We build and maintain large solar plants, and many rows now have two strings of the same polarity running separately to the combiner. We need a Y-branch connector cable that joins them at the module row.

1. Volume: 200,000 a year. Cost: at most 4 euros each, packed.
2. Two string leads, each with a male connector, come in from one side. One common lead with a female connector leaves on the other.
3. Rating: 1,500 V DC, 15 A per string, 30 A in the common lead. Total loss under 2 W.
4. Use our stock cable: IEC 62930, 4 mm² tinned copper, cross-linked sheath 5.7 mm across.
5. It must mate with the connectors on our sites:
   - female: 19 mm body; nose 8.0 mm by 22.5 mm, of which the first 4.5 mm is a 9.2 mm step that carries the seal;
   - male: 19 mm body; mouth 9.7 mm by 5 mm deep, then an 8.1 mm bore to 23 mm; 4.0 mm pin, its tip 12 mm behind the face;
   - latches: two opposed arms on the female, 4.4 mm wide, with barbs 7.5 mm from the shoulder and reaching 8.4 mm from the axis. They pass through openings 4.8 mm wide, 5.9 to 7.75 mm from the axis, and catch 7.1 mm behind the male face.
6. It closes by hand with a click. It opens only with our release fork, which enters from a flat side.
7. Every mated joint and every lead holds an 80 N pull.
8. Outdoors for 25 years at −40 to +70 °C, in sun; flame-retardant; IP67 when mated. No live metal within reach of a test finger when open.
9. It lies flat behind the module frame, at most 25 mm thick and 400 mm long. Each lead shows at least 45 mm of free cable, so that it can be bent by hand.
10. One 4.8 mm cable tie fixes it to the rail.
11. Tests follow IEC 62852. A failed unit is replaced whole.

**Design reasoning**

### Where the watts and the newtons go

The cable is about 5.1 milliohm/m. With 134 mm of conductor in the common leg and about 144 mm in each string leg, the leads lose 0.61 + 2 × 0.17 = 0.95 W. Three contact pairs at R lose (900 + 2 × 225) × R, so the 2 W limit allows about 0.78 milliohm a pair, or 0.59 with copper at 90 °C, crimps and weld included. I aim for 0.5, which gives 0.7 W.

An 80 N pull puts 40 N on each latch arm. It also runs through the cable clamp and the junction, and through crimp and contact catch if the clamp slips, so each of these is a load case. The others are water creeping along the sheaths, and bending where cable leaves a stiff body.

### Five choices that set the layout

| Question | Chosen | Alternative | Why the alternative loses |
|---|---|---|---|
| Shape of the fork | flat Y, branch at 45° | T at 90° | the branch would stand out 179 mm instead of 133 mm, and its string would turn a right angle |
| Joining the copper | strands welded, then moulded in | box with terminals | a lid seal, three cable seals and screws, against 4 euros |
| Connector on the lead | screwed gland | housing moulded onto the sheath | a cross-linked sheath doesn't bond to it, so water can creep in |
| Contact spring | separate band in the socket | slotted socket | the 5.8 mm socket has 0.1 mm a side in the nose in which to spread |
| Catching the contact | separate sleeve with tines | tines moulded in the housing | they are undercut, and the neck ahead blocks the front core |

The splice lies 130, 127 and 127.5 mm from the connector collars. That leaves 54.5 to 57.5 mm of cable showing on each lead.

### Three layers round one splice

The sheaths end about 0.9 mm clear of each other, so only bare strands enter the weld. Self-bonding silicone covers the weld and 8 mm of each primed sheath, and stops the water. At 80 N its bond on one sheath sees 80 / (π × 5.7 × 8) = 0.56 MPa.

A hard polypropylene body stiffens the splice. A soft skin fuses to it and shrinks onto about 16 mm of each sheath. The three layers together put about 7 mm of insulation round the strands. Slotted tapers spread the bending, a 1.6 mm web ties the fork, and an eyelet takes the tie. Slots, web and eyelet open along one pull.

### Seven leaves on a 4 mm pin

The band is 0.25 mm strip with seven leaves, each 0.85 mm wide and 3.2 mm long. The pin lifts each by 0.16 mm, so F = 3EIδ/L³ gives about 2 N a leaf. The stress, 1.5Etδ/L², is about 750 MPa. The hardest tempers of beryllium copper yield above 900 MPa; the temper, and its relaxation over 25 years, are still to be settled. Phosphor bronze would work near its yield and relax in the heat. The pin enters the socket by 8.2 mm and wipes 4.2 mm, or 3.8 mm with the pair pulled back onto its latches.

Both contacts are round and have a closed barrel. A hexagon die, 3.3 mm across flats, reduces barrel and strands from 11.2 to 9.4 mm², or 16%. Four tines drop behind a shoulder that runs all round, so the contact clicks in at any angle. One sleeve serves pin and socket.

### Latches that fingers can't reach

The barbs bend in by 8.4 − 7.75 = 0.65 mm. The arm is 1.25 mm thick at its root and 1.0 mm at the barb, so 1.5tδ/L² over 7 mm gives about 2.5% strain, which the female housing's polyetherimide (PEI) takes without yielding, as it yields near 7%. Barbs and ledges are raked, so that a pull draws them together. The male's side walls, about 1 mm thick, cover the barbs. Its windows open to the flats for the fork.

### A gland that grips and seals separately

Silicone seals well but grips poorly, so a clamp ring carries the pull. The nut's cone closes its eight fingers by 0.5 mm, and their claws press up to 0.35 mm into the sheath. The seal's crest closes the path along the housing with 19% squeeze. The nut stops on the spigot's end at 2 Nm, and two pawls hold it against turning back.

### Pieces, materials and processes

| Piece | Count | Material | Process, and what it asks of the shape |
|---|---|---|---|
| Housings | 2 + 1 | PC V0; female PEI V0 | injection moulding, then a lasered warning; pockets open along the pull, bores narrow to one neck |
| Gland nut | 3 | PA6 V0 | injection moulding on an unscrewing core; ribs and pawls run out at one end |
| Clamp ring | 3 | PA6 V0 | injection moulding; slots open along the axis |
| Retainer | 2 + 1 | PC V0; female PEI V0 | injection moulding in one tool, as both plastics shrink alike; same plastic as the housing, for welding |
| Cable seal | 3 | silicone | compression moulding; parting at the crest's edge |
| Pin, socket | 2 + 1 | CuCr1Zr, tinned | cold forming from wire; round all through |
| Contact band | 1 | beryllium copper, tinned | progressive stamping; rounded bends |
| Splice seal | 1 | silicone | moulded on the leads; steel shuts on the sheaths |
| Inner mould | 1 | PP V0 | insert moulding; pins cradle the splice |
| Overmould | 1 | TPE | insert moulding, parted in the plane of the Y |

Cable and O-ring (7.5 × 1.3 mm, silicone) are bought. At 200,000 a year, tools for moulding and forming pay off against machined contacts.

### Order of assembly

1. Strip the leads and weld the splice.
2. Prime the sheaths; mould seal, inner body and skin in turn.
3. Thread nut, clamp ring and seal onto each lead.
4. Put the band in the socket and curl its rim; crimp the contacts.
5. Weld the retainers into the housings, the amber PEI one into the female; push each housing over its contact until it clicks, and tug.
6. Slide seal and ring home, tighten the nuts, and stretch the O-ring on.
7. Test continuity and insulation.

### Check against the brief

| Need | Verdict |
|---|---|
| 1. 4 euros | not costed; quotes are due before release; served by a shared gland and retainer, formed contacts and a junction without screws |
| 2. Layout | met; the strings enter at one end, 45° apart, and the common lead leaves at the other |
| 3. 1,500 V, 30 A, under 2 W | to be tested; 1.6 W with cool copper, 1.9 W with copper at 90 °C, if each pair keeps to 0.5 milliohm |
| 4. Stock cable | met; all three leads are drawn 5.7 mm across |
| 5. Mating sizes | met; body, nose, step, pin and latches are drawn to the brief's sizes; draft opens the male bore from 8.1 to 8.25 mm and its mouth from 9.7 to 9.8 mm, with a lead-in to 10.6 mm |
| 6. Click, fork only | to be tested; side walls cover the barbs, and the windows open to the flats |
| 7. 80 N | to be tested at every joint and lead |
| 8. IP67, weather, flame | to be tested, with accelerated ageing that stands for 25 years in sun at −40 to +70 °C |
| 8. Finger-safe | to be tested; the pin lies 12 mm deep in a mouth 10.6 mm at its widest, and the socket 2.3 mm inside the nose, behind a 4.4 mm lip, but a test finger's tapered tip can enter both some way |
| 9. Size | met: 19.8 mm thick, 356.5 mm long, at least 54 mm of free cable |
| 10. Cable tie | met; the eyelet is about 12 mm long and over 4 mm deep across the tie |
| 11. IEC 62852 | its tests are still to be run |
| 11. Replaced whole | met; three connectors and one tie free it |

Weak spots, which stay open until settled as said:

- **Latch arm.** The 40 N acts 0.9 mm off the arm's centreline. Behind the barb that adds about 46 MPa of bending to 9 MPa of tension, close to polycarbonate's yield. The mating sizes leave little room for a thicker arm. If it gave way under load, the joint would part and arc, and polycarbonate weakens further in the heat. So the female housing and its retainer are of PEI, which yields near 105 MPa against the arm's 55. It costs several times as much, so only these 8 g are made of it. It also resists tracking less well than polycarbonate, so its creepage paths must be checked for 1,500 V before the tests. Notches weaken it more, too, and the corner behind the barb is sharp. It needs a radius, and the stress there a sum, before release; then the arm's hold is still to be tested, in the heat and at −40 °C.
- **O-ring.** Squeeze is 27% when centred, but about 15% on the slack side if the nose lies tilted in the bore; tolerances and the ring's set with age have yet to be taken off.
- **Nose.** The wall under the O-ring groove is 0.9 mm; its stress under a side pull is to be worked out.
- **Retainer.** If the cable slips in its gland, the pull falls on the retainer's weld alone, at 80 N over 31 mm of seam, whose strength must be proven first.
- **Open ends.** IP67 holds only with all three connectors mated; the buyer is to be asked whether open ends need caps.
- **Protection.** There is no fuse, and nothing quenches an arc, so the string must be isolated before the fork is used. The combiner's fuse must now pass 30 A and no longer guards a single string, so each string needs its own fuse, which this cable doesn't have. Its place and its rating, which the modules limit, are to be settled with the buyer before release. Both kinds of housing carry the "do not disconnect under load" mark of IEC 62852, lasered on a round side in three lines of 2 mm capitals. The female's flats have no room for it, and moulded letters on the sides would be undercut.

design.py (build123d, millimetres) builds the pieces and their assembly, and ends with product, the parts list, where each made piece names the folder of its shop programs. Its other words: bodies: what moves as one, the first standing still; joins: how the copies of a body hold; joints: a tree, each at 0 in the pose drawn; after: joints that move first; holds_by: the pair that keeps a setting, or hand, or load; flexible: thin and springy; stops: copies that meet at the end of a range; cables: drawn only; order: each copy with the way it comes from, and how far; show: about six seconds of the product at work; set: formed after fitting; comes_out: pulls right out; along: threaded on before the wire is fixed; in_place: wound, tied or threaded where it sits; limbs: a latch, tab or flap that bends as part of its piece; yearly: how many are made in a year; spec: the ratings, loads, sizes and flows of such a product; tools: tool points with their payload; harnesses: wires and cables with their ends, holds and runs, cut to length.

FILE: design.py
from math import radians, tan

from build123d import *


DRAFT, ROOT_R = 1, 0.4

# Layout: three leads meet at the splice; a reach runs from there to the connector's collar
BRANCH_ANGLE = 45
REACHES = [130, 127, 127.5]  # through, branch and common lead
CABLE_D = 5.7  # IEC 62930 solar cable, 4 mm2, cross-linked
STRANDS_D = 2.1  # 56 strands of 0.3, compacted in the crimp

# Junction, about the splice
ARM_DS, ARM_END_D, ARM_L, ARM_R = (19.6, 19, 19.6), 15, 42.5, 1
RELIEF_D, RELIEF_END_D, RELIEF_L, BELL_D, BELL_L = 12.4, 10.6, 10.5, 7.4, 2.5
SLOT_ROWS, SLOT_W, SLOT_PITCH, SLOT_FIRST, SLOT_FLOOR_D, SPINE = 3, 1.3, 3, 1.5, 7.6, 2.4
FIN_OUT, FIN_L, WEB_T, WEB_R, WEB_ARC = 9.2, 41.5, 1.6, 43, 29
EYE_AT, EYE_LONG, EYE_SHORT, EYE_BAR = (11.6, -4.8), 7.6, 5.4, 1.6
INNER_DS, INNER_D, INNER_L, KEY_D, KEY_W, KEYS_AT = (13.6, 12.6, 13.6), 11, 36, 12.6, 1.5, (28.5, 32.5)
CRADLE_D, CRADLES_AT = 4, ([13], [13], [3, 20])
PIP_D, PIP_TIP_D, PIP_AT, PIP_SKIN = 3.4, 2.2, 25, 0.4
BARED, BARE_DS, BRANCH_R = (8, 8, 16), (5, 4.6, 5), 12  # the stripped ends of the through, branch and common leads, and the bend of the branch's strands
COAT_DS, COAT_LAP = (7.8, 7.4, 7.8), 8
WELD_AT = BRANCH_R * tan(radians(BRANCH_ANGLE / 2))

# Housings: z = 0 behind the collar, +z toward the mate
BODY_D, BODY_R, FLAT, CORE_D = 19, 0.5, 6, 11.2
COLLAR_D, COLLAR_L, CONE_L, RIM_CONE = 19.8, 3, 2.5, 1.6
POCKET_IN, POCKET_OUT, RAIL, CHANNEL_D = 3.4, 7, 1, 11.7
POCKET_WEB = 1.6
RATCHET_D, TEETH, TOOTH_ANGLE, TOOTH_H, NECK_D, NECK_L = 17, 4, 22, 0.7, 14.6, 3.8
RATCHET_ROWS = [(1.2, 3.2), (4.5, 6)]  # the pawls catch in the second row, under the nut's skirt
THREAD_D, PITCH, SPIGOT_L = 16, 1.5, 13.5  # M16 x 1.5
PILOT_D, PILOT_L, LUG_D, LUG_W = 12.2, 2.5, 13.6, 2  # the clamp ring's seat and key
SEAT_D, SEAT_L, ROOM_D, ROOM_END_D = 10.6, 4.5, 9.2, 8.2
CATCH_AT, PLAY, END_PLAY = 21, 0.1, 0.3
CLAMP_AT = PILOT_L - SPIGOT_L
SEAL_AT = CLAMP_AT + SEAT_L

# PV male: sleeve 12, mouth 9.7 x 5, bore 8.1 to 23 deep, pin 4
MALE_L, MALE_RIM = 52, (15.4, 0.6)  # the latch tips of a mate that is turned butt on this rim
MALE_POCKETS = [(4.2, 10.5), (12.5, 23.5), (25.5, 38)]
SLEEVE_D, LEAD_IN_D, MOUTH_D, MOUTH_L, BORE_D, BORE_L, PIN_D = 12, 10.6, 9.7, 5, 8.1, 23, 4
BORE_TAPER = 0.15  # the bore centres the nose, and with it the O-ring
WINDOW_AT, WINDOW_L, WINDOW_IN, WINDOW_OUT, WINDOW_SILL = 7.1, 4.8, 5.7, 8.4, 2.6
LEDGE_OUT, LEDGE_RAKE, TUNNEL_IN, TUNNEL_W, TUNNEL_LEAD_IN = 7.75, 15, 5.9, 4.8, 0.4

# PV female: barrel 8.0 x 22.5, its first 4.5 a step of 9.2 with an O-ring, two latch arms
FEMALE_L, FEMALE_RIM = 24.5, (14.6, 2)
FEMALE_POCKETS = [(5.2, 11.7), (13.7, 21)]
NOSE_D, NOSE_L, STEP_D, STEP_L = 8, 22.5, 9.2, 4.5
ORING_D, ORING_CORD, ORING_AT, GROOVE_D, GROOVE_W = 7.5, 1.3, 2.6, 7.9, 1.8
ENTRY_D, LIP_D, LIP_L = 5.8, 4.4, 2  # lip
LATCH_IN, LATCH_T, LATCH_W, LATCH_L, BARB_AT, BARB = 6.7, 1, 4.4, 11, 7.5, 0.7
LATCH_ROOT, LATCH_ROOT_T, LATCH_SWING, LATCH_TIP_W, BARB_W, BARB_RAKE = 0.6, 1.3, 6.5, 2.2, 3.2, 12

# Gland
NUT_D, NUT_END_D, NUT_L, NUT_GAP, NUT_HOLE_D = 19.8, 18.4, 15, 4.5, 9
NUT_RIBS, RIB_W, RIB_H, RIB_EDGE = 12, 2.7, 0.5, 0.4
NUT_FLOOR, NUT_CONE, NUT_CONE_L, SKIRT_D, SKIRT_L, PAWL_D = 1.3, 30, 2.7, 17.4, 3, 16.4
NUT_SEAT = NUT_GAP + NUT_L - SPIGOT_L
SEAL_D, SEAL_BORE, CREST_D, CREST_FROM, CREST_TO, CREST_FLANK = 9, 5.3, 11.4, 2, 2.5, 0.8
CLAMP_BASE, CLAMP_L, CLAMP_END_D, CLAW_D, CLAW_L = 1.6, 7, 8.6, 6, 1.2
FINGERS, FINGER_T, FINGER_GAP, FINGER_PRESS = 8, 1, 1, 0.5
SEAL_L = SEAT_L + CLAMP_L - CLAW_L
CLAMP_BORE = [(CLAW_D, -CLAMP_L), (CLAW_D, CLAW_L - CLAMP_L, 0.2), (CLAMP_END_D, CLAW_L - CLAMP_L, ROOT_R), (SEAL_D, -CLAMP_BASE), (SEAL_D + 0.3, 0)]

# Contacts: z = 0 at the shoulder, which runs all round
CONTACT_D, EDGE = 5.8, 0.15
BARREL_D, BARREL_L, BARREL_BORE, BARREL_DEPTH = 4.2, 10, 2.9, 8  # closed crimp barrel for 4 mm2
CRIMP_AF, CRIMP_FROM, CRIMP_TO, CRIMP_RAMP = 3.3, -8.5, -3.5, 0.8
CRIMP_GROWTH = 1  # the barrel lengthens in the die
PIN_L, PIN_COLLAR, PIN_NOSE, PIN_TIP_D, PIN_TIP_R = 19, 3, 1.4, 3.2, 1.2
SOCKET_BORE, SOCKET_DEPTH, GUIDE_D, CURL_L = 5, 12.5, 4.3, 0.8
SOCKET_L = FEMALE_L + NOSE_L - LIP_L - END_PLAY - CATCH_AT
BAND_SIDES, BAND_AF, BAND_T, BAND_R, BAND_L, BAND_GAP = 8, 4.3, 0.25, 0.5, 6.5, 0.6
LEAF_ROOT, LEAF_L, LEAF_W, LEAF_RISE, TOE_L, TOE_TURN = 4.9, 3.2, 0.85, 5, 0.7, 14
BAND_AT = SOCKET_L - CURL_L - PLAY - BAND_L

# Retainer, in the housing's coordinates
FLANGE_L, RIDGE_H, RETAINER_WALL = 1.2, 0.3, 1.15
TINES, TINE_L, TINE_T, TINE_GAP = 4, 10, 1, 1
FLANGE_AT, TINE_AT = SEAL_AT + FLANGE_L, CATCH_AT - TINE_L
ROOM_MID_D = ROOM_D - (TINE_AT - FLANGE_AT) * tan(radians(DRAFT))
RETAINER_BORE = [(BARREL_D + PLAY, CATCH_AT), *[(d - 2 * (PLAY + RETAINER_WALL), z) for d, z in ((ROOM_MID_D, TINE_AT), (ROOM_D, SEAL_AT))]]


def slope(length, angle=DRAFT):
    return length * tan(radians(angle))


def turned(*profile):
    """A solid of revolution about z from (diameter, z) corners; a third number rounds the corner."""
    with BuildPart() as solid:
        with BuildSketch(Plane.XZ) as side:
            Polygon(*[(d / 2, z) for d, z, *_ in profile], align=None)
            for d, z, r in (corner for corner in profile if len(corner) == 3):
                fillet(side.vertices().sort_by_distance((d / 2, z))[0], r)
        revolve(axis=Axis.Z)
    return solid.part


def lead(heading):
    """The frame of a lead: z runs out along it from the splice, y points up."""
    return Rot(0, 0, heading) * Rot(90, 0, 0)


THROUGH, BRANCH, COMMON = LEADS = [lead(180), lead(180 - BRANCH_ANGLE), lead(0)]


def spliced_leads(length=2 * ARM_L):
    """The leads as they lie in the moulds: the sheaths end clear of each other, and only bare strands run on into the weld."""
    with BuildPart() as leads:
        for frame, bared, d in zip(LEADS, BARED, BARE_DS):
            add(frame * turned((0, 0), (d, 0), (d, bared), (CABLE_D, bared), (CABLE_D, length), (0, length)))
    return leads.part


def coated_splice():
    with BuildPart() as coat:
        for frame, bared, d in zip(LEADS, BARED, COAT_DS):
            add(frame * turned((0, 0), (d, 0), (d, bared + COAT_LAP, ROOT_R), (0, bared + COAT_LAP)))
    return coat.part


def make_splice_seal():
    """Self-bonding silicone, cured over the weld and onto the three primed sheaths: the splice's water seal."""
    with BuildPart() as seal:
        add(coated_splice())
        add(spliced_leads(), mode=Mode.SUBTRACT)
    return seal.part


def inner_arm(d, outer_d):
    """An arm along z, with two rings that key the overmould and four pips that centre it in the overmould's tool."""
    keys = [p for z in KEYS_AT for p in ((INNER_D, z, ROOT_R), (KEY_D, z + 0.1), (KEY_D, z + KEY_W - 0.1), (INNER_D, z + KEY_W, ROOT_R))]
    cavity_d = outer_d - (outer_d - ARM_END_D) * (PIP_AT / ARM_L) ** 2
    foot = INNER_D / 2 - 0.5
    with BuildPart() as arm:
        add(turned((0, 0), (d, 0), *keys, (INNER_D, INNER_L - 0.5), (CABLE_D - 1, INNER_L), (0, INNER_L)))
        with PolarLocations(foot, 4), Locations(Pos(0, 0, PIP_AT) * Rot(0, 90, 45)):
            Cone(PIP_D / 2, PIP_TIP_D / 2, cavity_d / 2 - PIP_SKIN - foot, align=(Align.CENTER, Align.CENTER, Align.MIN))
    return arm.part


def inner_body():
    """The holes are left by four pairs of cradle pins that hold the splice in the tool; the overmould fills them."""
    with BuildPart() as cradles:
        with BuildSketch(), Locations([(frame * Pos(0, 0, z)).position for frame, places in zip(LEADS, CRADLES_AT) for z in places]):
            Circle(CRADLE_D / 2)
        extrude(amount=INNER_D, both=True, taper=-DRAFT)
        add(coated_splice(), mode=Mode.SUBTRACT)
    with BuildPart() as body:
        for frame, d, outer_d in zip(LEADS, INNER_DS, ARM_DS):
            add(frame * inner_arm(d, outer_d))
        add(cradles.part, mode=Mode.SUBTRACT)
    return body.part


def make_inner_mould():
    with BuildPart() as inner:
        add(inner_body())
        add(coated_splice() + spliced_leads(), mode=Mode.SUBTRACT)
    return inner.part


def overmould_arm(d):
    """A barrelled arm along z with its slotted, bell-mouthed strain relief."""
    end = ARM_L + RELIEF_L
    with BuildPart() as slots:
        with Locations([(0, 0, ARM_L + SLOT_FIRST + SLOT_PITCH * row) for row in range(SLOT_ROWS)]):
            with GridLocations(RELIEF_D + SPINE, RELIEF_D + WEB_T, 2, 2):
                Box(RELIEF_D, RELIEF_D, SLOT_W)
        Cylinder(SLOT_FLOOR_D / 2, 2 * end, mode=Mode.SUBTRACT)
    with BuildPart() as arm:
        with BuildSketch(Plane.XZ) as side:
            with BuildLine():
                barrel = TangentArc((d / 2, 0), (ARM_END_D / 2, ARM_L), tangent=(0, 1))
                Polyline(barrel @ 1, (RELIEF_D / 2, ARM_L), (RELIEF_END_D / 2, end), (BELL_D / 2, end), (0, end - BELL_L), (0, 0), barrel @ 0)
            make_face()
            fillet([side.vertices().sort_by_distance(p)[0] for p in (barrel @ 1, (RELIEF_END_D / 2, end))], ARM_R)
        revolve(axis=Axis.Z)
        add(slots.part, mode=Mode.SUBTRACT)
    return arm.part


def overmould_body():
    with BuildPart() as body:
        for frame, d in zip(LEADS, ARM_DS):
            add(frame * overmould_arm(d))
        with BuildSketch():  # edge fins, the web in the fork and the eyelet
            RectangleRounded(2 * FIN_OUT, 2 * FIN_L, ARM_R)
            with Locations(Rot(0, 0, -BRANCH_ANGLE)):
                RectangleRounded(2 * FIN_OUT, FIN_L, ARM_R, align=(Align.CENTER, Align.MIN))
            with BuildLine():
                edge = CenterArc((0, 0), WEB_R, 90 - (BRANCH_ANGLE + WEB_ARC) / 2, WEB_ARC)
                Polyline(edge @ 1, (0, 0), edge @ 0)
            make_face()
            with Locations(EYE_AT):
                Ellipse(EYE_SHORT, EYE_LONG, rotation=-BRANCH_ANGLE / 2)
                Ellipse(EYE_SHORT - EYE_BAR, EYE_LONG - EYE_BAR, rotation=-BRANCH_ANGLE / 2, mode=Mode.SUBTRACT)
        extrude(amount=WEB_T / 2, both=True)
    return body.part


def make_overmould():
    with BuildPart() as skin:
        add(overmould_body())
        add(inner_body(), mode=Mode.SUBTRACT)
        add(spliced_leads(), mode=Mode.SUBTRACT)
    return skin.part


def housing_body(length, pockets, rim_d, rim_l):
    """What both housings share: the flatted, pocketed body, collar, ratchet and gland thread."""
    last = pockets[0][1]
    with BuildPart() as coring:
        with BuildSketch(Plane.XZ.offset(FLAT)):
            for a, b in pockets:
                with Locations((0, (a + b) / 2)):
                    RectangleRounded(2 * POCKET_OUT, b - a, ROOT_R)
            with Locations((0, last)):
                Rectangle(2 * POCKET_IN, length, align=(Align.CENTER, Align.MIN), mode=Mode.SUBTRACT)
        extrude(amount=POCKET_WEB / 2 - FLAT, taper=DRAFT)
        Cylinder(CORE_D / 2, 2 * length, mode=Mode.SUBTRACT)
        mirror(about=Plane.XZ)
    with BuildPart() as channels:  # between the two rails of each flat
        with BuildSketch(Plane.XY.offset(last - 1)):
            Rectangle(2 * (POCKET_IN - RAIL), BODY_D)
            Circle(CHANNEL_D / 2, mode=Mode.SUBTRACT)
        extrude(amount=length)
    with BuildSketch() as ratchet:
        Circle(RATCHET_D / 2)
        crests = [Vector(0, RATCHET_D / 2).rotate(Axis.Z, TOOTH_ANGLE * (k - TEETH / 2)) for k in range(TEETH + 1)]
        for a, b in zip(crests, crests[1:]):
            with PolarLocations(0, 2):
                Polygon(a - (0, TOOTH_H), a + (0, TOOTH_H), b + (0, TOOTH_H), b, align=None, mode=Mode.SUBTRACT)
    with BuildPart() as body:
        with BuildSketch(Plane.XY.offset(1)):
            Circle(BODY_D / 2)
            Rectangle(COLLAR_D, 2 * FLAT, mode=Mode.INTERSECT)
        extrude(amount=length - 1)
        fillet(body.edges().filter_by(GeomType.CIRCLE).group_by(Axis.Z)[-1], BODY_R)
        add([coring.part, channels.part], mode=Mode.SUBTRACT)
        for near, far in RATCHET_ROWS:
            extrude(Pos(0, 0, -near) * ratchet.sketch, amount=near - far)
        add(turned((0, -SPIGOT_L), (NECK_D, -SPIGOT_L), (THREAD_D, 0.7 - SPIGOT_L), (THREAD_D, -NECK_L), (NECK_D, -NECK_L),
                   (NECK_D, 0, ROOT_R), (COLLAR_D - 0.6, 0.1), (COLLAR_D, 0.4), (COLLAR_D, COLLAR_L - 0.3), (MOUTH_D, COLLAR_L + CONE_L),
                   (MOUTH_D, length - rim_l - RIM_CONE), (rim_d, length - rim_l), (rim_d, length), (0, length)))
        with Locations((0, 0, -SPIGOT_L)):  # notches for the clamp ring's lugs
            Box(LUG_W + 2 * PLAY, COLLAR_D, 2 * PILOT_L, mode=Mode.SUBTRACT)
    return body.part


def rear_bore(stop, *front):
    """Seats of clamp ring, seal and retainer, the contact's guide up to its stop, then the housing's own steps."""
    return turned((0, -SPIGOT_L), (PILOT_D + slope(PILOT_L), -SPIGOT_L), (PILOT_D, CLAMP_AT), (SEAT_D + 0.5, CLAMP_AT), (SEAT_D + slope(SEAT_L), CLAMP_AT + 0.6),
                  (SEAT_D, FLANGE_AT), (ROOM_D, FLANGE_AT), (ROOM_MID_D, TINE_AT), (ROOM_END_D, CATCH_AT + END_PLAY, ROOT_R),
                  (CONTACT_D + 0.35, CATCH_AT + 1), (CONTACT_D + 2 * PLAY, stop), *front)


def male_bores():
    """The room of the rear core and that of the front core, with the two latch tunnels."""
    stop, floor, mouth = CATCH_AT + PIN_COLLAR + END_PLAY, MALE_L - BORE_L, MALE_L - MOUTH_L
    rear = rear_bore(stop, (PIN_D + 0.6, stop), (PIN_D + 2 * PLAY, floor), (0, floor))
    with BuildPart() as front:
        add(turned((0, floor), (BORE_D, floor, ROOT_R), (BORE_D + BORE_TAPER, mouth, ROOT_R), (MOUTH_D, mouth),
                   (MOUTH_D + slope(MOUTH_L), MALE_L - 1), (LEAD_IN_D, MALE_L), (0, MALE_L)))
        for side in (0, 180):
            for z, flare in ((MALE_L - WINDOW_AT, 0), (MALE_L - 1, 0), (MALE_L, TUNNEL_LEAD_IN)):
                with BuildSketch(Rot(0, 0, side) * Pos(TUNNEL_IN, 0, z)):
                    Rectangle(LEDGE_OUT - TUNNEL_IN + flare, TUNNEL_W + 2 * flare, align=(Align.MIN, Align.CENTER))
            loft(ruled=True)
    return rear, front.part


def make_male_housing():
    """The mate's barbs catch on the raked ledges of two windows. The side walls guard them, so that only a fork's prongs reach them, from the flats."""
    with BuildPart() as housing:
        add(housing_body(MALE_L, MALE_POCKETS, *MALE_RIM))
        with BuildSketch(Plane.XZ):
            with Locations((0, MALE_L - WINDOW_AT)):
                Polygon((WINDOW_IN, -WINDOW_L), (WINDOW_OUT, -WINDOW_L), (WINDOW_OUT, slope(WINDOW_OUT - LEDGE_OUT, LEDGE_RAKE)), (LEDGE_OUT, 0), (WINDOW_IN, 0), align=None)
            mirror(about=Plane.YZ)
        extrude(amount=FLAT, both=True, taper=-DRAFT, mode=Mode.SUBTRACT)
        with Locations((0, 0, MALE_L - WINDOW_AT - WINDOW_L / 2)), GridLocations(BODY_D, FLAT + WINDOW_SILL, 2, 2):
            Box(BODY_D - 2 * LEDGE_OUT, FLAT - WINDOW_SILL, WINDOW_L, mode=Mode.SUBTRACT)
        add(male_bores(), mode=Mode.SUBTRACT)
    return housing.part


def female_bores():
    """The room of the rear core and that of the front core."""
    tip = FEMALE_L + NOSE_L
    lip = tip - LIP_L
    return rear_bore(lip, (0, lip)), turned((0, lip), (LIP_D, lip), (LIP_D, lip + 1), (ENTRY_D, tip), (0, tip))


def make_female_housing():
    out, groove = LATCH_IN + LATCH_T, ORING_AT - GROOVE_W / 2
    with BuildPart() as arms:  # z = 0 at the shoulder; their feet lie inside the body
        with BuildSketch(Plane.XZ) as arm:
            Polygon((out - LATCH_ROOT_T, -1), (out, -1), (out, BARB_AT), (out + BARB, BARB_AT - slope(BARB, BARB_RAKE)), (out + BARB, BARB_AT + 0.5),
                    (out - 0.2, LATCH_L), (out - 0.6, LATCH_L), (LATCH_IN, BARB_AT + 0.5), align=None)
            with Locations((out - LATCH_ROOT_T / 2, -PLAY)):
                Rectangle(LATCH_ROOT_T + 2 * LATCH_ROOT, 1, align=(Align.CENTER, Align.MAX))
            fillet([arm.vertices().sort_by_distance((x, -PLAY))[0] for x in (out - LATCH_ROOT_T, out)], LATCH_ROOT - 0.05)
        extrude(amount=LATCH_W / 2, both=True)
        with BuildSketch(Plane.YZ):  # pointed tips find the tunnels
            Polygon((LATCH_W / 2, BARB_AT + 1), (LATCH_W / 2, LATCH_L), (LATCH_TIP_W / 2, LATCH_L), align=None)
            mirror(about=Plane.YZ)
        extrude(amount=BODY_D, both=True, mode=Mode.SUBTRACT)
        with BuildSketch(Plane.XY.offset(BARB_AT)):  # the fork's prongs ride up these flanks and press the barb in
            Polygon((out + BARB / 2, LATCH_W / 2), (out + BARB, BARB_W / 2), (out + BARB, LATCH_W / 2), align=None)
            mirror(about=Plane.XZ)
        extrude(amount=LATCH_L - BARB_AT, both=True, mode=Mode.SUBTRACT)
        mirror(about=Plane.YZ)
    with BuildPart() as housing:
        add(housing_body(FEMALE_L, FEMALE_POCKETS, *FEMALE_RIM))
        with Locations((0, 0, FEMALE_L)):
            add(turned((STEP_D, 0), (COLLAR_D, 0), (COLLAR_D, -slope(COLLAR_D - STEP_D) / 2)), mode=Mode.SUBTRACT)  # draft on the shoulder
            add(turned((0, 0), (STEP_D, 0), (STEP_D, groove), (GROOVE_D, groove), (GROOVE_D, groove + GROOVE_W), (STEP_D, groove + GROOVE_W),
                       (STEP_D, STEP_L), (NOSE_D, STEP_L, ROOT_R), (NOSE_D, NOSE_L - 0.4), (NOSE_D - 0.6, NOSE_L), (0, NOSE_L)))
            add(arms.part)
        add(female_bores(), mode=Mode.SUBTRACT)
    return housing.part


def make_o_ring():
    with BuildPart() as ring:
        Torus((ORING_D + ORING_CORD) / 2, ORING_CORD / 2)
    return ring.part


def nut_cone(z):
    """The diameter of the nut's inner cone, z from its cable end."""
    return NUT_HOLE_D + 2 * slope(z - NUT_FLOOR, NUT_CONE)


def nut_bore():
    """The room of the core that unscrews: hole, cone, seat and thread."""
    cone_end = NUT_FLOOR + NUT_CONE_L
    return turned((0, 0), (NUT_HOLE_D, 0), (NUT_HOLE_D, NUT_FLOOR), (nut_cone(cone_end), cone_end, ROOT_R), (nut_cone(cone_end) + 0.2, NUT_SEAT),
                  (THREAD_D, NUT_SEAT, ROOT_R), (THREAD_D, 4 * NUT_L), (0, 4 * NUT_L))


def make_gland_nut():
    """z = 0 at the cable end. It seats on the spigot's end at 2 Nm; in its last turn the thin skirt lets two pawls click over the housing's teeth."""
    root_d = NUT_D - 2 * RIB_H
    with BuildPart() as ribs:
        with BuildSketch(Plane.XY.offset(NUT_L)), PolarLocations(root_d / 2, NUT_RIBS):
            Rectangle(2, RIB_W)
        extrude(amount=-NUT_L, taper=DRAFT)
        add(turned((0, 1.2), (NUT_END_D - 0.2, 1.2), (NUT_END_D + 0.6, 2.2), (NUT_D, NUT_L - RIB_EDGE), (root_d + 0.2, NUT_L), (0, NUT_L)), mode=Mode.INTERSECT)
    with BuildPart() as nut:
        Cone(NUT_END_D / 2, root_d / 2, NUT_L, align=(Align.CENTER, Align.CENTER, Align.MIN))
        fillet(nut.edges().sort_by(Axis.Z)[0], 1)
        add(ribs.part)
        add(nut_bore(), mode=Mode.SUBTRACT)
        with BuildSketch(Plane.XY.offset(NUT_L)):
            Circle(SKIRT_D / 2)
            with PolarLocations(PAWL_D / 2, 2, start_angle=90), Locations((0, PLAY)):
                Rectangle(SKIRT_D, SKIRT_D, align=Align.MIN, mode=Mode.SUBTRACT)
        extrude(amount=-SKIRT_L, mode=Mode.SUBTRACT)
    return nut.part


def make_clamp_ring():
    """Drawn free; z = 0 on the floor of its seat. The seated nut closes the fingers on the seal, and their claws 0.3 into the sheath."""
    tip = [(nut_cone(NUT_SEAT + PILOT_L + z) + 2 * FINGER_PRESS, z) for z in (0.55 - CLAMP_L, -CLAMP_L)]
    base_d = PILOT_D - 2 * PLAY
    with BuildPart() as ring:
        add(turned((0, 0), (base_d, 0), (base_d, -CLAMP_BASE), (SEAL_D + 2 * FINGER_T, -CLAMP_BASE), *tip, (0, -CLAMP_L)))
        Box(LUG_W, LUG_D, CLAMP_BASE, align=(Align.CENTER, Align.CENTER, Align.MAX))
        add(turned((0, -CLAMP_L), *CLAMP_BORE, (0, 0)), mode=Mode.SUBTRACT)
        with BuildSketch(Plane.XY.offset(-CLAMP_BASE)), PolarLocations(SEAL_D / 2, FINGERS):
            Rectangle(SEAL_D / 2, FINGER_GAP)
        extrude(amount=-CLAMP_L, mode=Mode.SUBTRACT)
    return ring.part


def make_cable_seal():
    """Drawn free; z = 0 on the retainer's flange. Its crest seals in the housing, with room to bulge on both sides."""
    with BuildPart() as seal:
        add(turned((SEAL_BORE, 0), (SEAL_D, 0), (SEAL_D, CREST_FLANK - CREST_FROM), (CREST_D, -CREST_FROM), (CREST_D, -CREST_TO),
                   (SEAL_D, -CREST_TO - CREST_FLANK), (SEAL_D, -SEAL_L, ROOT_R), (SEAL_BORE, -SEAL_L)))
    return seal.part


def barrel(crimped):
    """The profile that both contacts start with, from the floor of the crimp barrel round to the shoulder."""
    floor, mouth = BARREL_DEPTH - BARREL_L, -BARREL_L if crimped else CRIMP_GROWTH - BARREL_L
    waist = [(BARREL_BORE, CRIMP_TO + CRIMP_RAMP), (STRANDS_D, CRIMP_TO), (STRANDS_D, CRIMP_FROM), (BARREL_BORE, CRIMP_FROM - CRIMP_RAMP)]
    return [(0, floor), (BARREL_BORE, floor - 0.3), *(waist if crimped else []), (BARREL_BORE, mouth + 0.5), (BARREL_BORE + 0.6, mouth),
            (BARREL_D, mouth), (BARREL_D, 0), (CONTACT_D - 2 * EDGE, 0), (CONTACT_D, EDGE)]


def pin_front():
    return [(CONTACT_D, PIN_COLLAR - EDGE), (CONTACT_D - 2 * EDGE, PIN_COLLAR), (PIN_D, PIN_COLLAR, EDGE), (PIN_D, PIN_L - PIN_NOSE), (PIN_TIP_D, PIN_L, PIN_TIP_R), (0, PIN_L)]


def socket_front(crimped):
    """The band drops in to a step, and the rim is curled over it."""
    floor, curl = SOCKET_L - SOCKET_DEPTH, SOCKET_BORE - LIP_D
    rim = [(CONTACT_D - curl, SOCKET_L), (LIP_D, SOCKET_L)] if crimped else [(CONTACT_D, SOCKET_L), (SOCKET_BORE + 2 * EDGE, SOCKET_L)]
    return [(CONTACT_D, SOCKET_L - CURL_L), *rim, (SOCKET_BORE, SOCKET_L - CURL_L), (SOCKET_BORE, BAND_AT), (GUIDE_D, BAND_AT), (GUIDE_D, floor + 0.4), (0, floor)]


def contact(front):
    """Cold-formed from wire; a hexagon die closes its seamless barrel on the strands."""
    with BuildPart() as solid:
        add(turned(*barrel(crimped=True), *front))
        with BuildSketch(*[Plane.XZ.rotated((0, 0, turn)) for turn in range(30, 360, 60)]):
            Polygon((BARREL_D / 2 + PLAY, CRIMP_FROM - CRIMP_RAMP), (BARREL_D / 2 + PLAY, CRIMP_TO + CRIMP_RAMP), (CRIMP_AF / 2, CRIMP_TO), (CRIMP_AF / 2, CRIMP_FROM), align=None)
        extrude(amount=BARREL_D / 2, both=True, mode=Mode.SUBTRACT)
    return solid.part


def make_pin_contact():
    return contact(pin_front())


def make_socket_contact():
    return contact(socket_front(crimped=True))


def make_contact_band():
    """Drawn free, 0.07 over the socket's bore. The mate's pin spreads seven leaves by 0.16, at 2.2 N each; their toes turn out to lead it in."""
    root = Vector(BAND_AF / 2, LEAF_ROOT)
    crest = root + Vector(0, -LEAF_L).rotate(Axis.Z, -LEAF_RISE)
    face = [root, crest, crest + Vector(0, -TOE_L).rotate(Axis.Z, TOE_TURN - LEAF_RISE)]
    with BuildPart() as leaf:
        with BuildSketch(Plane.XZ):
            Polygon(*face, *[p + (BAND_T, 0) for p in reversed(face)], align=None)
        extrude(amount=LEAF_W / 2, both=True)
    with BuildPart() as band:
        with BuildSketch() as section:
            RegularPolygon(BAND_AF / 2 + BAND_T, BAND_SIDES, major_radius=False, rotation=180 / BAND_SIDES)
            fillet(section.vertices(), BAND_R + BAND_T)
            offset(amount=-BAND_T, mode=Mode.SUBTRACT)
            Rectangle(BAND_AF, BAND_GAP, align=(Align.MIN, Align.CENTER), mode=Mode.SUBTRACT)
        extrude(amount=BAND_L)
        with Locations([Rot(0, 0, k * 360 / BAND_SIDES) for k in range(1, BAND_SIDES)]):
            with Locations((BAND_AF / 2, 0, LEAF_ROOT)):
                Box(4 * BAND_T, LEAF_W, LEAF_L + TOE_L, align=(Align.CENTER, Align.CENTER, Align.MAX), mode=Mode.SUBTRACT)
            add(leaf.part)
    return band.part


def make_retainer():
    """One sleeve for pin and socket: four tines click in behind the contact's shoulder. The ridge on its flange melts as it is welded in."""
    flange_d, ridge_d = SEAT_D - 2 * PLAY, (SEAT_D + ROOM_D) / 2
    with BuildPart() as sleeve:
        add(turned(*RETAINER_BORE, (flange_d, SEAL_AT), (flange_d, FLANGE_AT), (ridge_d, FLANGE_AT + RIDGE_H), (2 * ridge_d - flange_d, FLANGE_AT),
                   (ROOM_D - 2 * PLAY, FLANGE_AT), (ROOM_MID_D - 2 * PLAY, TINE_AT), (BARREL_D + PLAY + 2 * TINE_T, CATCH_AT)))
        with BuildSketch(Plane.XY.offset(TINE_AT)), PolarLocations(CONTACT_D / 2, TINES, start_angle=45):
            Rectangle(BARREL_D, TINE_GAP)
        extrude(amount=TINE_L, taper=-DRAFT / 2, mode=Mode.SUBTRACT)
    return sleeve.part


SPLICE = Pos(0, 0, COLLAR_D / 2)
PLUGS = [SPLICE * frame * Pos(0, 0, reach) for frame, reach in zip(LEADS, REACHES)]
*MALES, FEMALE = PLUGS

if __name__ == "__main__":
    male, pin, retainer = make_male_housing(), make_pin_contact(), make_retainer()
    seal, clamp, nut = make_cable_seal(), make_clamp_ring(), make_gland_nut()
    assembly = Compound(children=[
        SPLICE * make_overmould(),  # Overmould-1
        SPLICE * make_inner_mould(),  # Inner mould-1
        SPLICE * make_splice_seal(),  # Splice seal-1
        *[plug * male for plug in MALES],  # Male housing
        *[plug * Pos(0, 0, CATCH_AT) * pin for plug in MALES],  # Pin contact
        FEMALE * make_female_housing(),  # Female housing-1
        FEMALE * Pos(0, 0, FEMALE_L + ORING_AT) * make_o_ring(),  # O-ring-1
        FEMALE * Pos(0, 0, CATCH_AT) * make_socket_contact(),  # Socket contact-1
        FEMALE * Pos(0, 0, CATCH_AT + BAND_AT + BAND_L) * Rot(180, 0, 0) * make_contact_band(),  # Contact band-1
        *[plug * retainer for plug in MALES],  # Retainer
        FEMALE * retainer,  # Female retainer-1
        *[plug * Pos(0, 0, SEAL_AT) * seal for plug in PLUGS],  # Cable seal
        *[plug * Pos(0, 0, CLAMP_AT) * clamp for plug in PLUGS],  # Clamp ring
        *[plug * Pos(0, 0, -NUT_GAP - NUT_L) * nut for plug in PLUGS],  # Gland nut
    ])


def point(frame, z, x=0):
    return list((frame * Pos(x, 0, z)).position)


def way(frame, sign=1):
    return list(frame.z_axis.direction * sign)


HOUSINGS = ["Male housing-1", "Male housing-2", "Female housing-1"]
CONTACTS = ["Pin contact-1", "Pin contact-2", "Socket contact-1"]
RETAINERS = ["Retainer-1", "Retainer-2", "Female retainer-1"]
CRIMPED = [*CONTACTS[:2], "@socket"]
ENDS = ["pin1", "pin2", "socket"]
AMPS = 30
SHARES = [AMPS / 2, AMPS / 2, AMPS]
GRIP_AT, CRIMP_AT = CLAMP_AT - CLAMP_L / 2, CATCH_AT - BARREL_L
STRANDS = [BARED[0] + WELD_AT, BARED[1] - WELD_AT + radians(BRANCH_ANGLE) * BRANCH_R, BARED[2] - WELD_AT]
SPIGOT_THREAD = {"male": True, "d": THREAD_D, "pitch": PITCH, "from": [0, 0, -SPIGOT_L], "to": [0, 0, -RATCHET_ROWS[-1][1]]}
NUT_THREAD = {"male": False, "d": THREAD_D, "pitch": PITCH, "from": [0, 0, NUT_L - SKIRT_L], "to": [0, 0, NUT_SEAT]}


def latch(name, side):
    root, (x0, x1) = FEMALE_L + LATCH_ROOT, sorted([side * SLEEVE_D / 2, side * COLLAR_D / 2])
    return {"name": name, "of": "Female housing-1", "box": [[x0, -LATCH_W, root], [x1, LATCH_W, root + LATCH_L]],
            "at": point(FEMALE, root, side * (LATCH_IN + LATCH_T / 2)), "axis": [0, 0, -side], "range": [0, LATCH_SWING]}


def connector_steps(k):
    """The contact is crimped on and clicks into its housing; seal, ring and nut, which wait on the lead, follow from behind."""
    n, out, back = k + 1, way(PLUGS[k]), way(PLUGS[k], -1)
    return [{"put": [CRIMPED[k]], "from": out, "travel": 10},
            {"group": f"housing {n}", "steps": [{"put": [HOUSINGS[k]]}, {"put": [RETAINERS[k]], "from": back, "travel": 40}]},
            {"put": [f"@housing {n}"], "from": out, "travel": 60},
            *[{"put": [f"{piece}-{n}"], "from": back, "travel": 10} for piece in ("Cable seal", "Clamp ring")],
            {"put": [f"Gland nut-{n}"], "from": back, "travel": NUT_L, "lead": PITCH, "at": point(PLUGS[k], 0)}]


product = {
    "name": "Y-branch solar connector cable",
    "yearly": 200000,
    "pieces": {
        "Overmould": {"folder": "overmould", "material": "TPE", "finish": "#1c1c1c plastic"},  # a UV-stabilised, flame-retardant TPV that fuses to PP
        "Inner mould": {"folder": "inner_mould", "material": "PP V0", "finish": "black plastic"},
        "Splice seal": {"folder": "splice_seal", "material": "silicone", "finish": "grey rubber"},
        "Male housing": {"folder": "male_housing", "material": "PC V0", "finish": "#3e3e44 plastic", "threads": [SPIGOT_THREAD]},  # lasered on one side: DO NOT DISCONNECT UNDER LOAD
        "Female housing": {"folder": "female_housing", "material": "PEI V0", "finish": "#3e3e44 plastic", "threads": [SPIGOT_THREAD]},  # for the latch arms; lasered like the male
        "Gland nut": {"folder": "gland_nut", "material": "PA6 V0", "finish": "#1c1c1c plastic", "threads": [NUT_THREAD]},
        "Clamp ring": {"folder": "clamp_ring", "material": "PA6 V0", "finish": "black plastic", "flexible": True},
        "Cable seal": {"folder": "cable_seal", "material": "silicone", "finish": "#7a1820 plastic"},
        "Pin contact": {"folder": "pin_contact", "material": "copper CuCr1Zr", "finish": "tin", "set": True},
        "Socket contact": {"folder": "socket_contact", "material": "copper CuCr1Zr", "finish": "tin", "set": True},
        "Contact band": {"folder": "contact_band", "material": "beryllium copper", "finish": "tin", "flexible": True},  # mill-hardened C17200 strip
        "Retainer": {"folder": "retainer", "material": "PC V0", "finish": "#3e3e44 plastic", "flexible": True},
        "Female retainer": {"folder": "female_retainer", "material": "PEI V0", "finish": "#b5721f plastic", "flexible": True},  # the same sleeve, in its housing's plastic; natural amber tells it apart
        "O-ring": {"bought": f"ORING {ORING_D}x{ORING_CORD}", "material": "silicone", "finish": "#d03030 plastic"},
    },
    "bodies": {"splitter": ["Overmould-1"], **{f"nut {n}": [f"Gland nut-{n}"] for n in (1, 2, 3)}},
    "joints": [{"name": f"gland {n}", "type": "screw", "on": "splitter", "moves": f"nut {n}", "at": point(plug, 0), "axis": way(plug), "pitch": PITCH,
                "range": [-1800, 0], "comes_out": True, "holds_by": [f"Gland nut-{n}", HOUSINGS[n - 1]]} for n, plug in enumerate(PLUGS, 1)],
    "stops": [{"joint": f"gland {n}", "at": 0, "between": [f"Gland nut-{n}", housing]} for n, housing in enumerate(HOUSINGS, 1)],
    "joins": [["Inner mould-1", "Splice seal-1", "overmould"], ["Overmould-1", "Inner mould-1", "overmould"],
              ["Socket contact-1", "Contact band-1", "stake"],
              *[[sleeve, housing, "weld"] for sleeve, housing in zip(RETAINERS, HOUSINGS)],  # ultrasonic, with the horn on the flange
              *[[tube, sleeve, "snap"] for tube, sleeve in zip(CONTACTS, RETAINERS)]],
    "limbs": [latch("right latch", 1), latch("left latch", -1)],
    "harnesses": [{
        "name": "Leads", "after": "Splice seal-1",  # the leads are welded first, and the seal is cured round them
        "ends": {"splice": {"on": "Splice seal-1", "by": "splice", "at": point(SPLICE * COMMON, WELD_AT), "along": way(THROUGH)},  # resistance welded
                 **{f"sheath{k + 1}": {"on": "Splice seal-1", "by": "strip", "at": point(SPLICE * frame, BARED[k]), "along": way(frame)} for k, frame in enumerate(LEADS)},
                 **{end: {"on": tube, "drawn": tube, "by": "crimp contact 1", "at": point(plug, CRIMP_AT), "out": way(plug, -1), "after": step, "fitted_in_place": True}
                    for end, tube, plug, step in zip(ENDS, CONTACTS, PLUGS, CRIMPED)}},
        "holds": {**{f"gland{n}": {"by": f"Cable seal-{n}", "at": point(plug, GRIP_AT), "along": way(plug)} for n, plug in enumerate(PLUGS, 1)},
                  **{f"relief{n}": {"by": "Overmould-1", "at": point(SPLICE * frame, ARM_L), "along": way(frame)} for n, frame in enumerate(LEADS, 1)}},
        "runs": [[end, CRIMP_AT - GRIP_AT, f"gland{k + 1}", REACHES[k] + GRIP_AT - ARM_L, f"relief{k + 1}", ARM_L - BARED[k], f"sheath{k + 1}", STRANDS[k], "splice"]
                 for k, end in enumerate(ENDS)],
        "cables": [{"kind": "1x4 XLPE solar cable 1500 V", "d": CABLE_D, "from": end, "to": f"sheath{k + 1}", "cores": [["PV", "1", "1", "black", SHARES[k]]]} for k, end in enumerate(ENDS)],
        "wires": [["PV", f"sheath{k + 1}.1", "splice.1", "4 mm2 black XLPE", amps] for k, amps in enumerate(SHARES)],
    }],
    "order": [{"put": ["Splice seal-1"]}, {"put": ["Inner mould-1"], "from": [0, 0, 1], "travel": INNER_DS[0]}, {"put": ["Overmould-1"], "in_place": "moulded"},
              {"group": "socket", "steps": [{"put": ["Socket contact-1"]}, {"put": ["Contact band-1"], "from": way(FEMALE), "travel": 15}]},
              *[step for k in range(3) for step in connector_steps(k)],
              {"put": ["O-ring-1"], "from": way(FEMALE), "travel": 25}],
    "show": [*[{"move": {f"gland {n}": turn for n in (1, 2, 3)}, "seconds": 1.5} for turn in (-1080, 0)],
             *[{"move": {"right latch": swing, "left latch": swing}, "seconds": time} for swing, time in 2 * ((LATCH_SWING, 1), (0, 0.5))]],
    "spec": {"mates": [["Female housing-1", "PV female", point(FEMALE, FEMALE_L), way(FEMALE)],
                       *[[housing, "PV male", point(plug, MALE_L), way(plug)] for housing, plug in zip(HOUSINGS, MALES)]],
             "swap": {"pull": way(FEMALE, -1), "grip": "Female housing-1", "release": "right latch", "live": False, "tools": True},  # a fork presses both latches at once
             "loads": [{"on": "Female housing-1", "newtons": 80, "way": way(FEMALE)}],
             "volts": 1500, "amps": AMPS, "hz": 0, "watts_lost": 1.6, "ip": "IP67"},
}
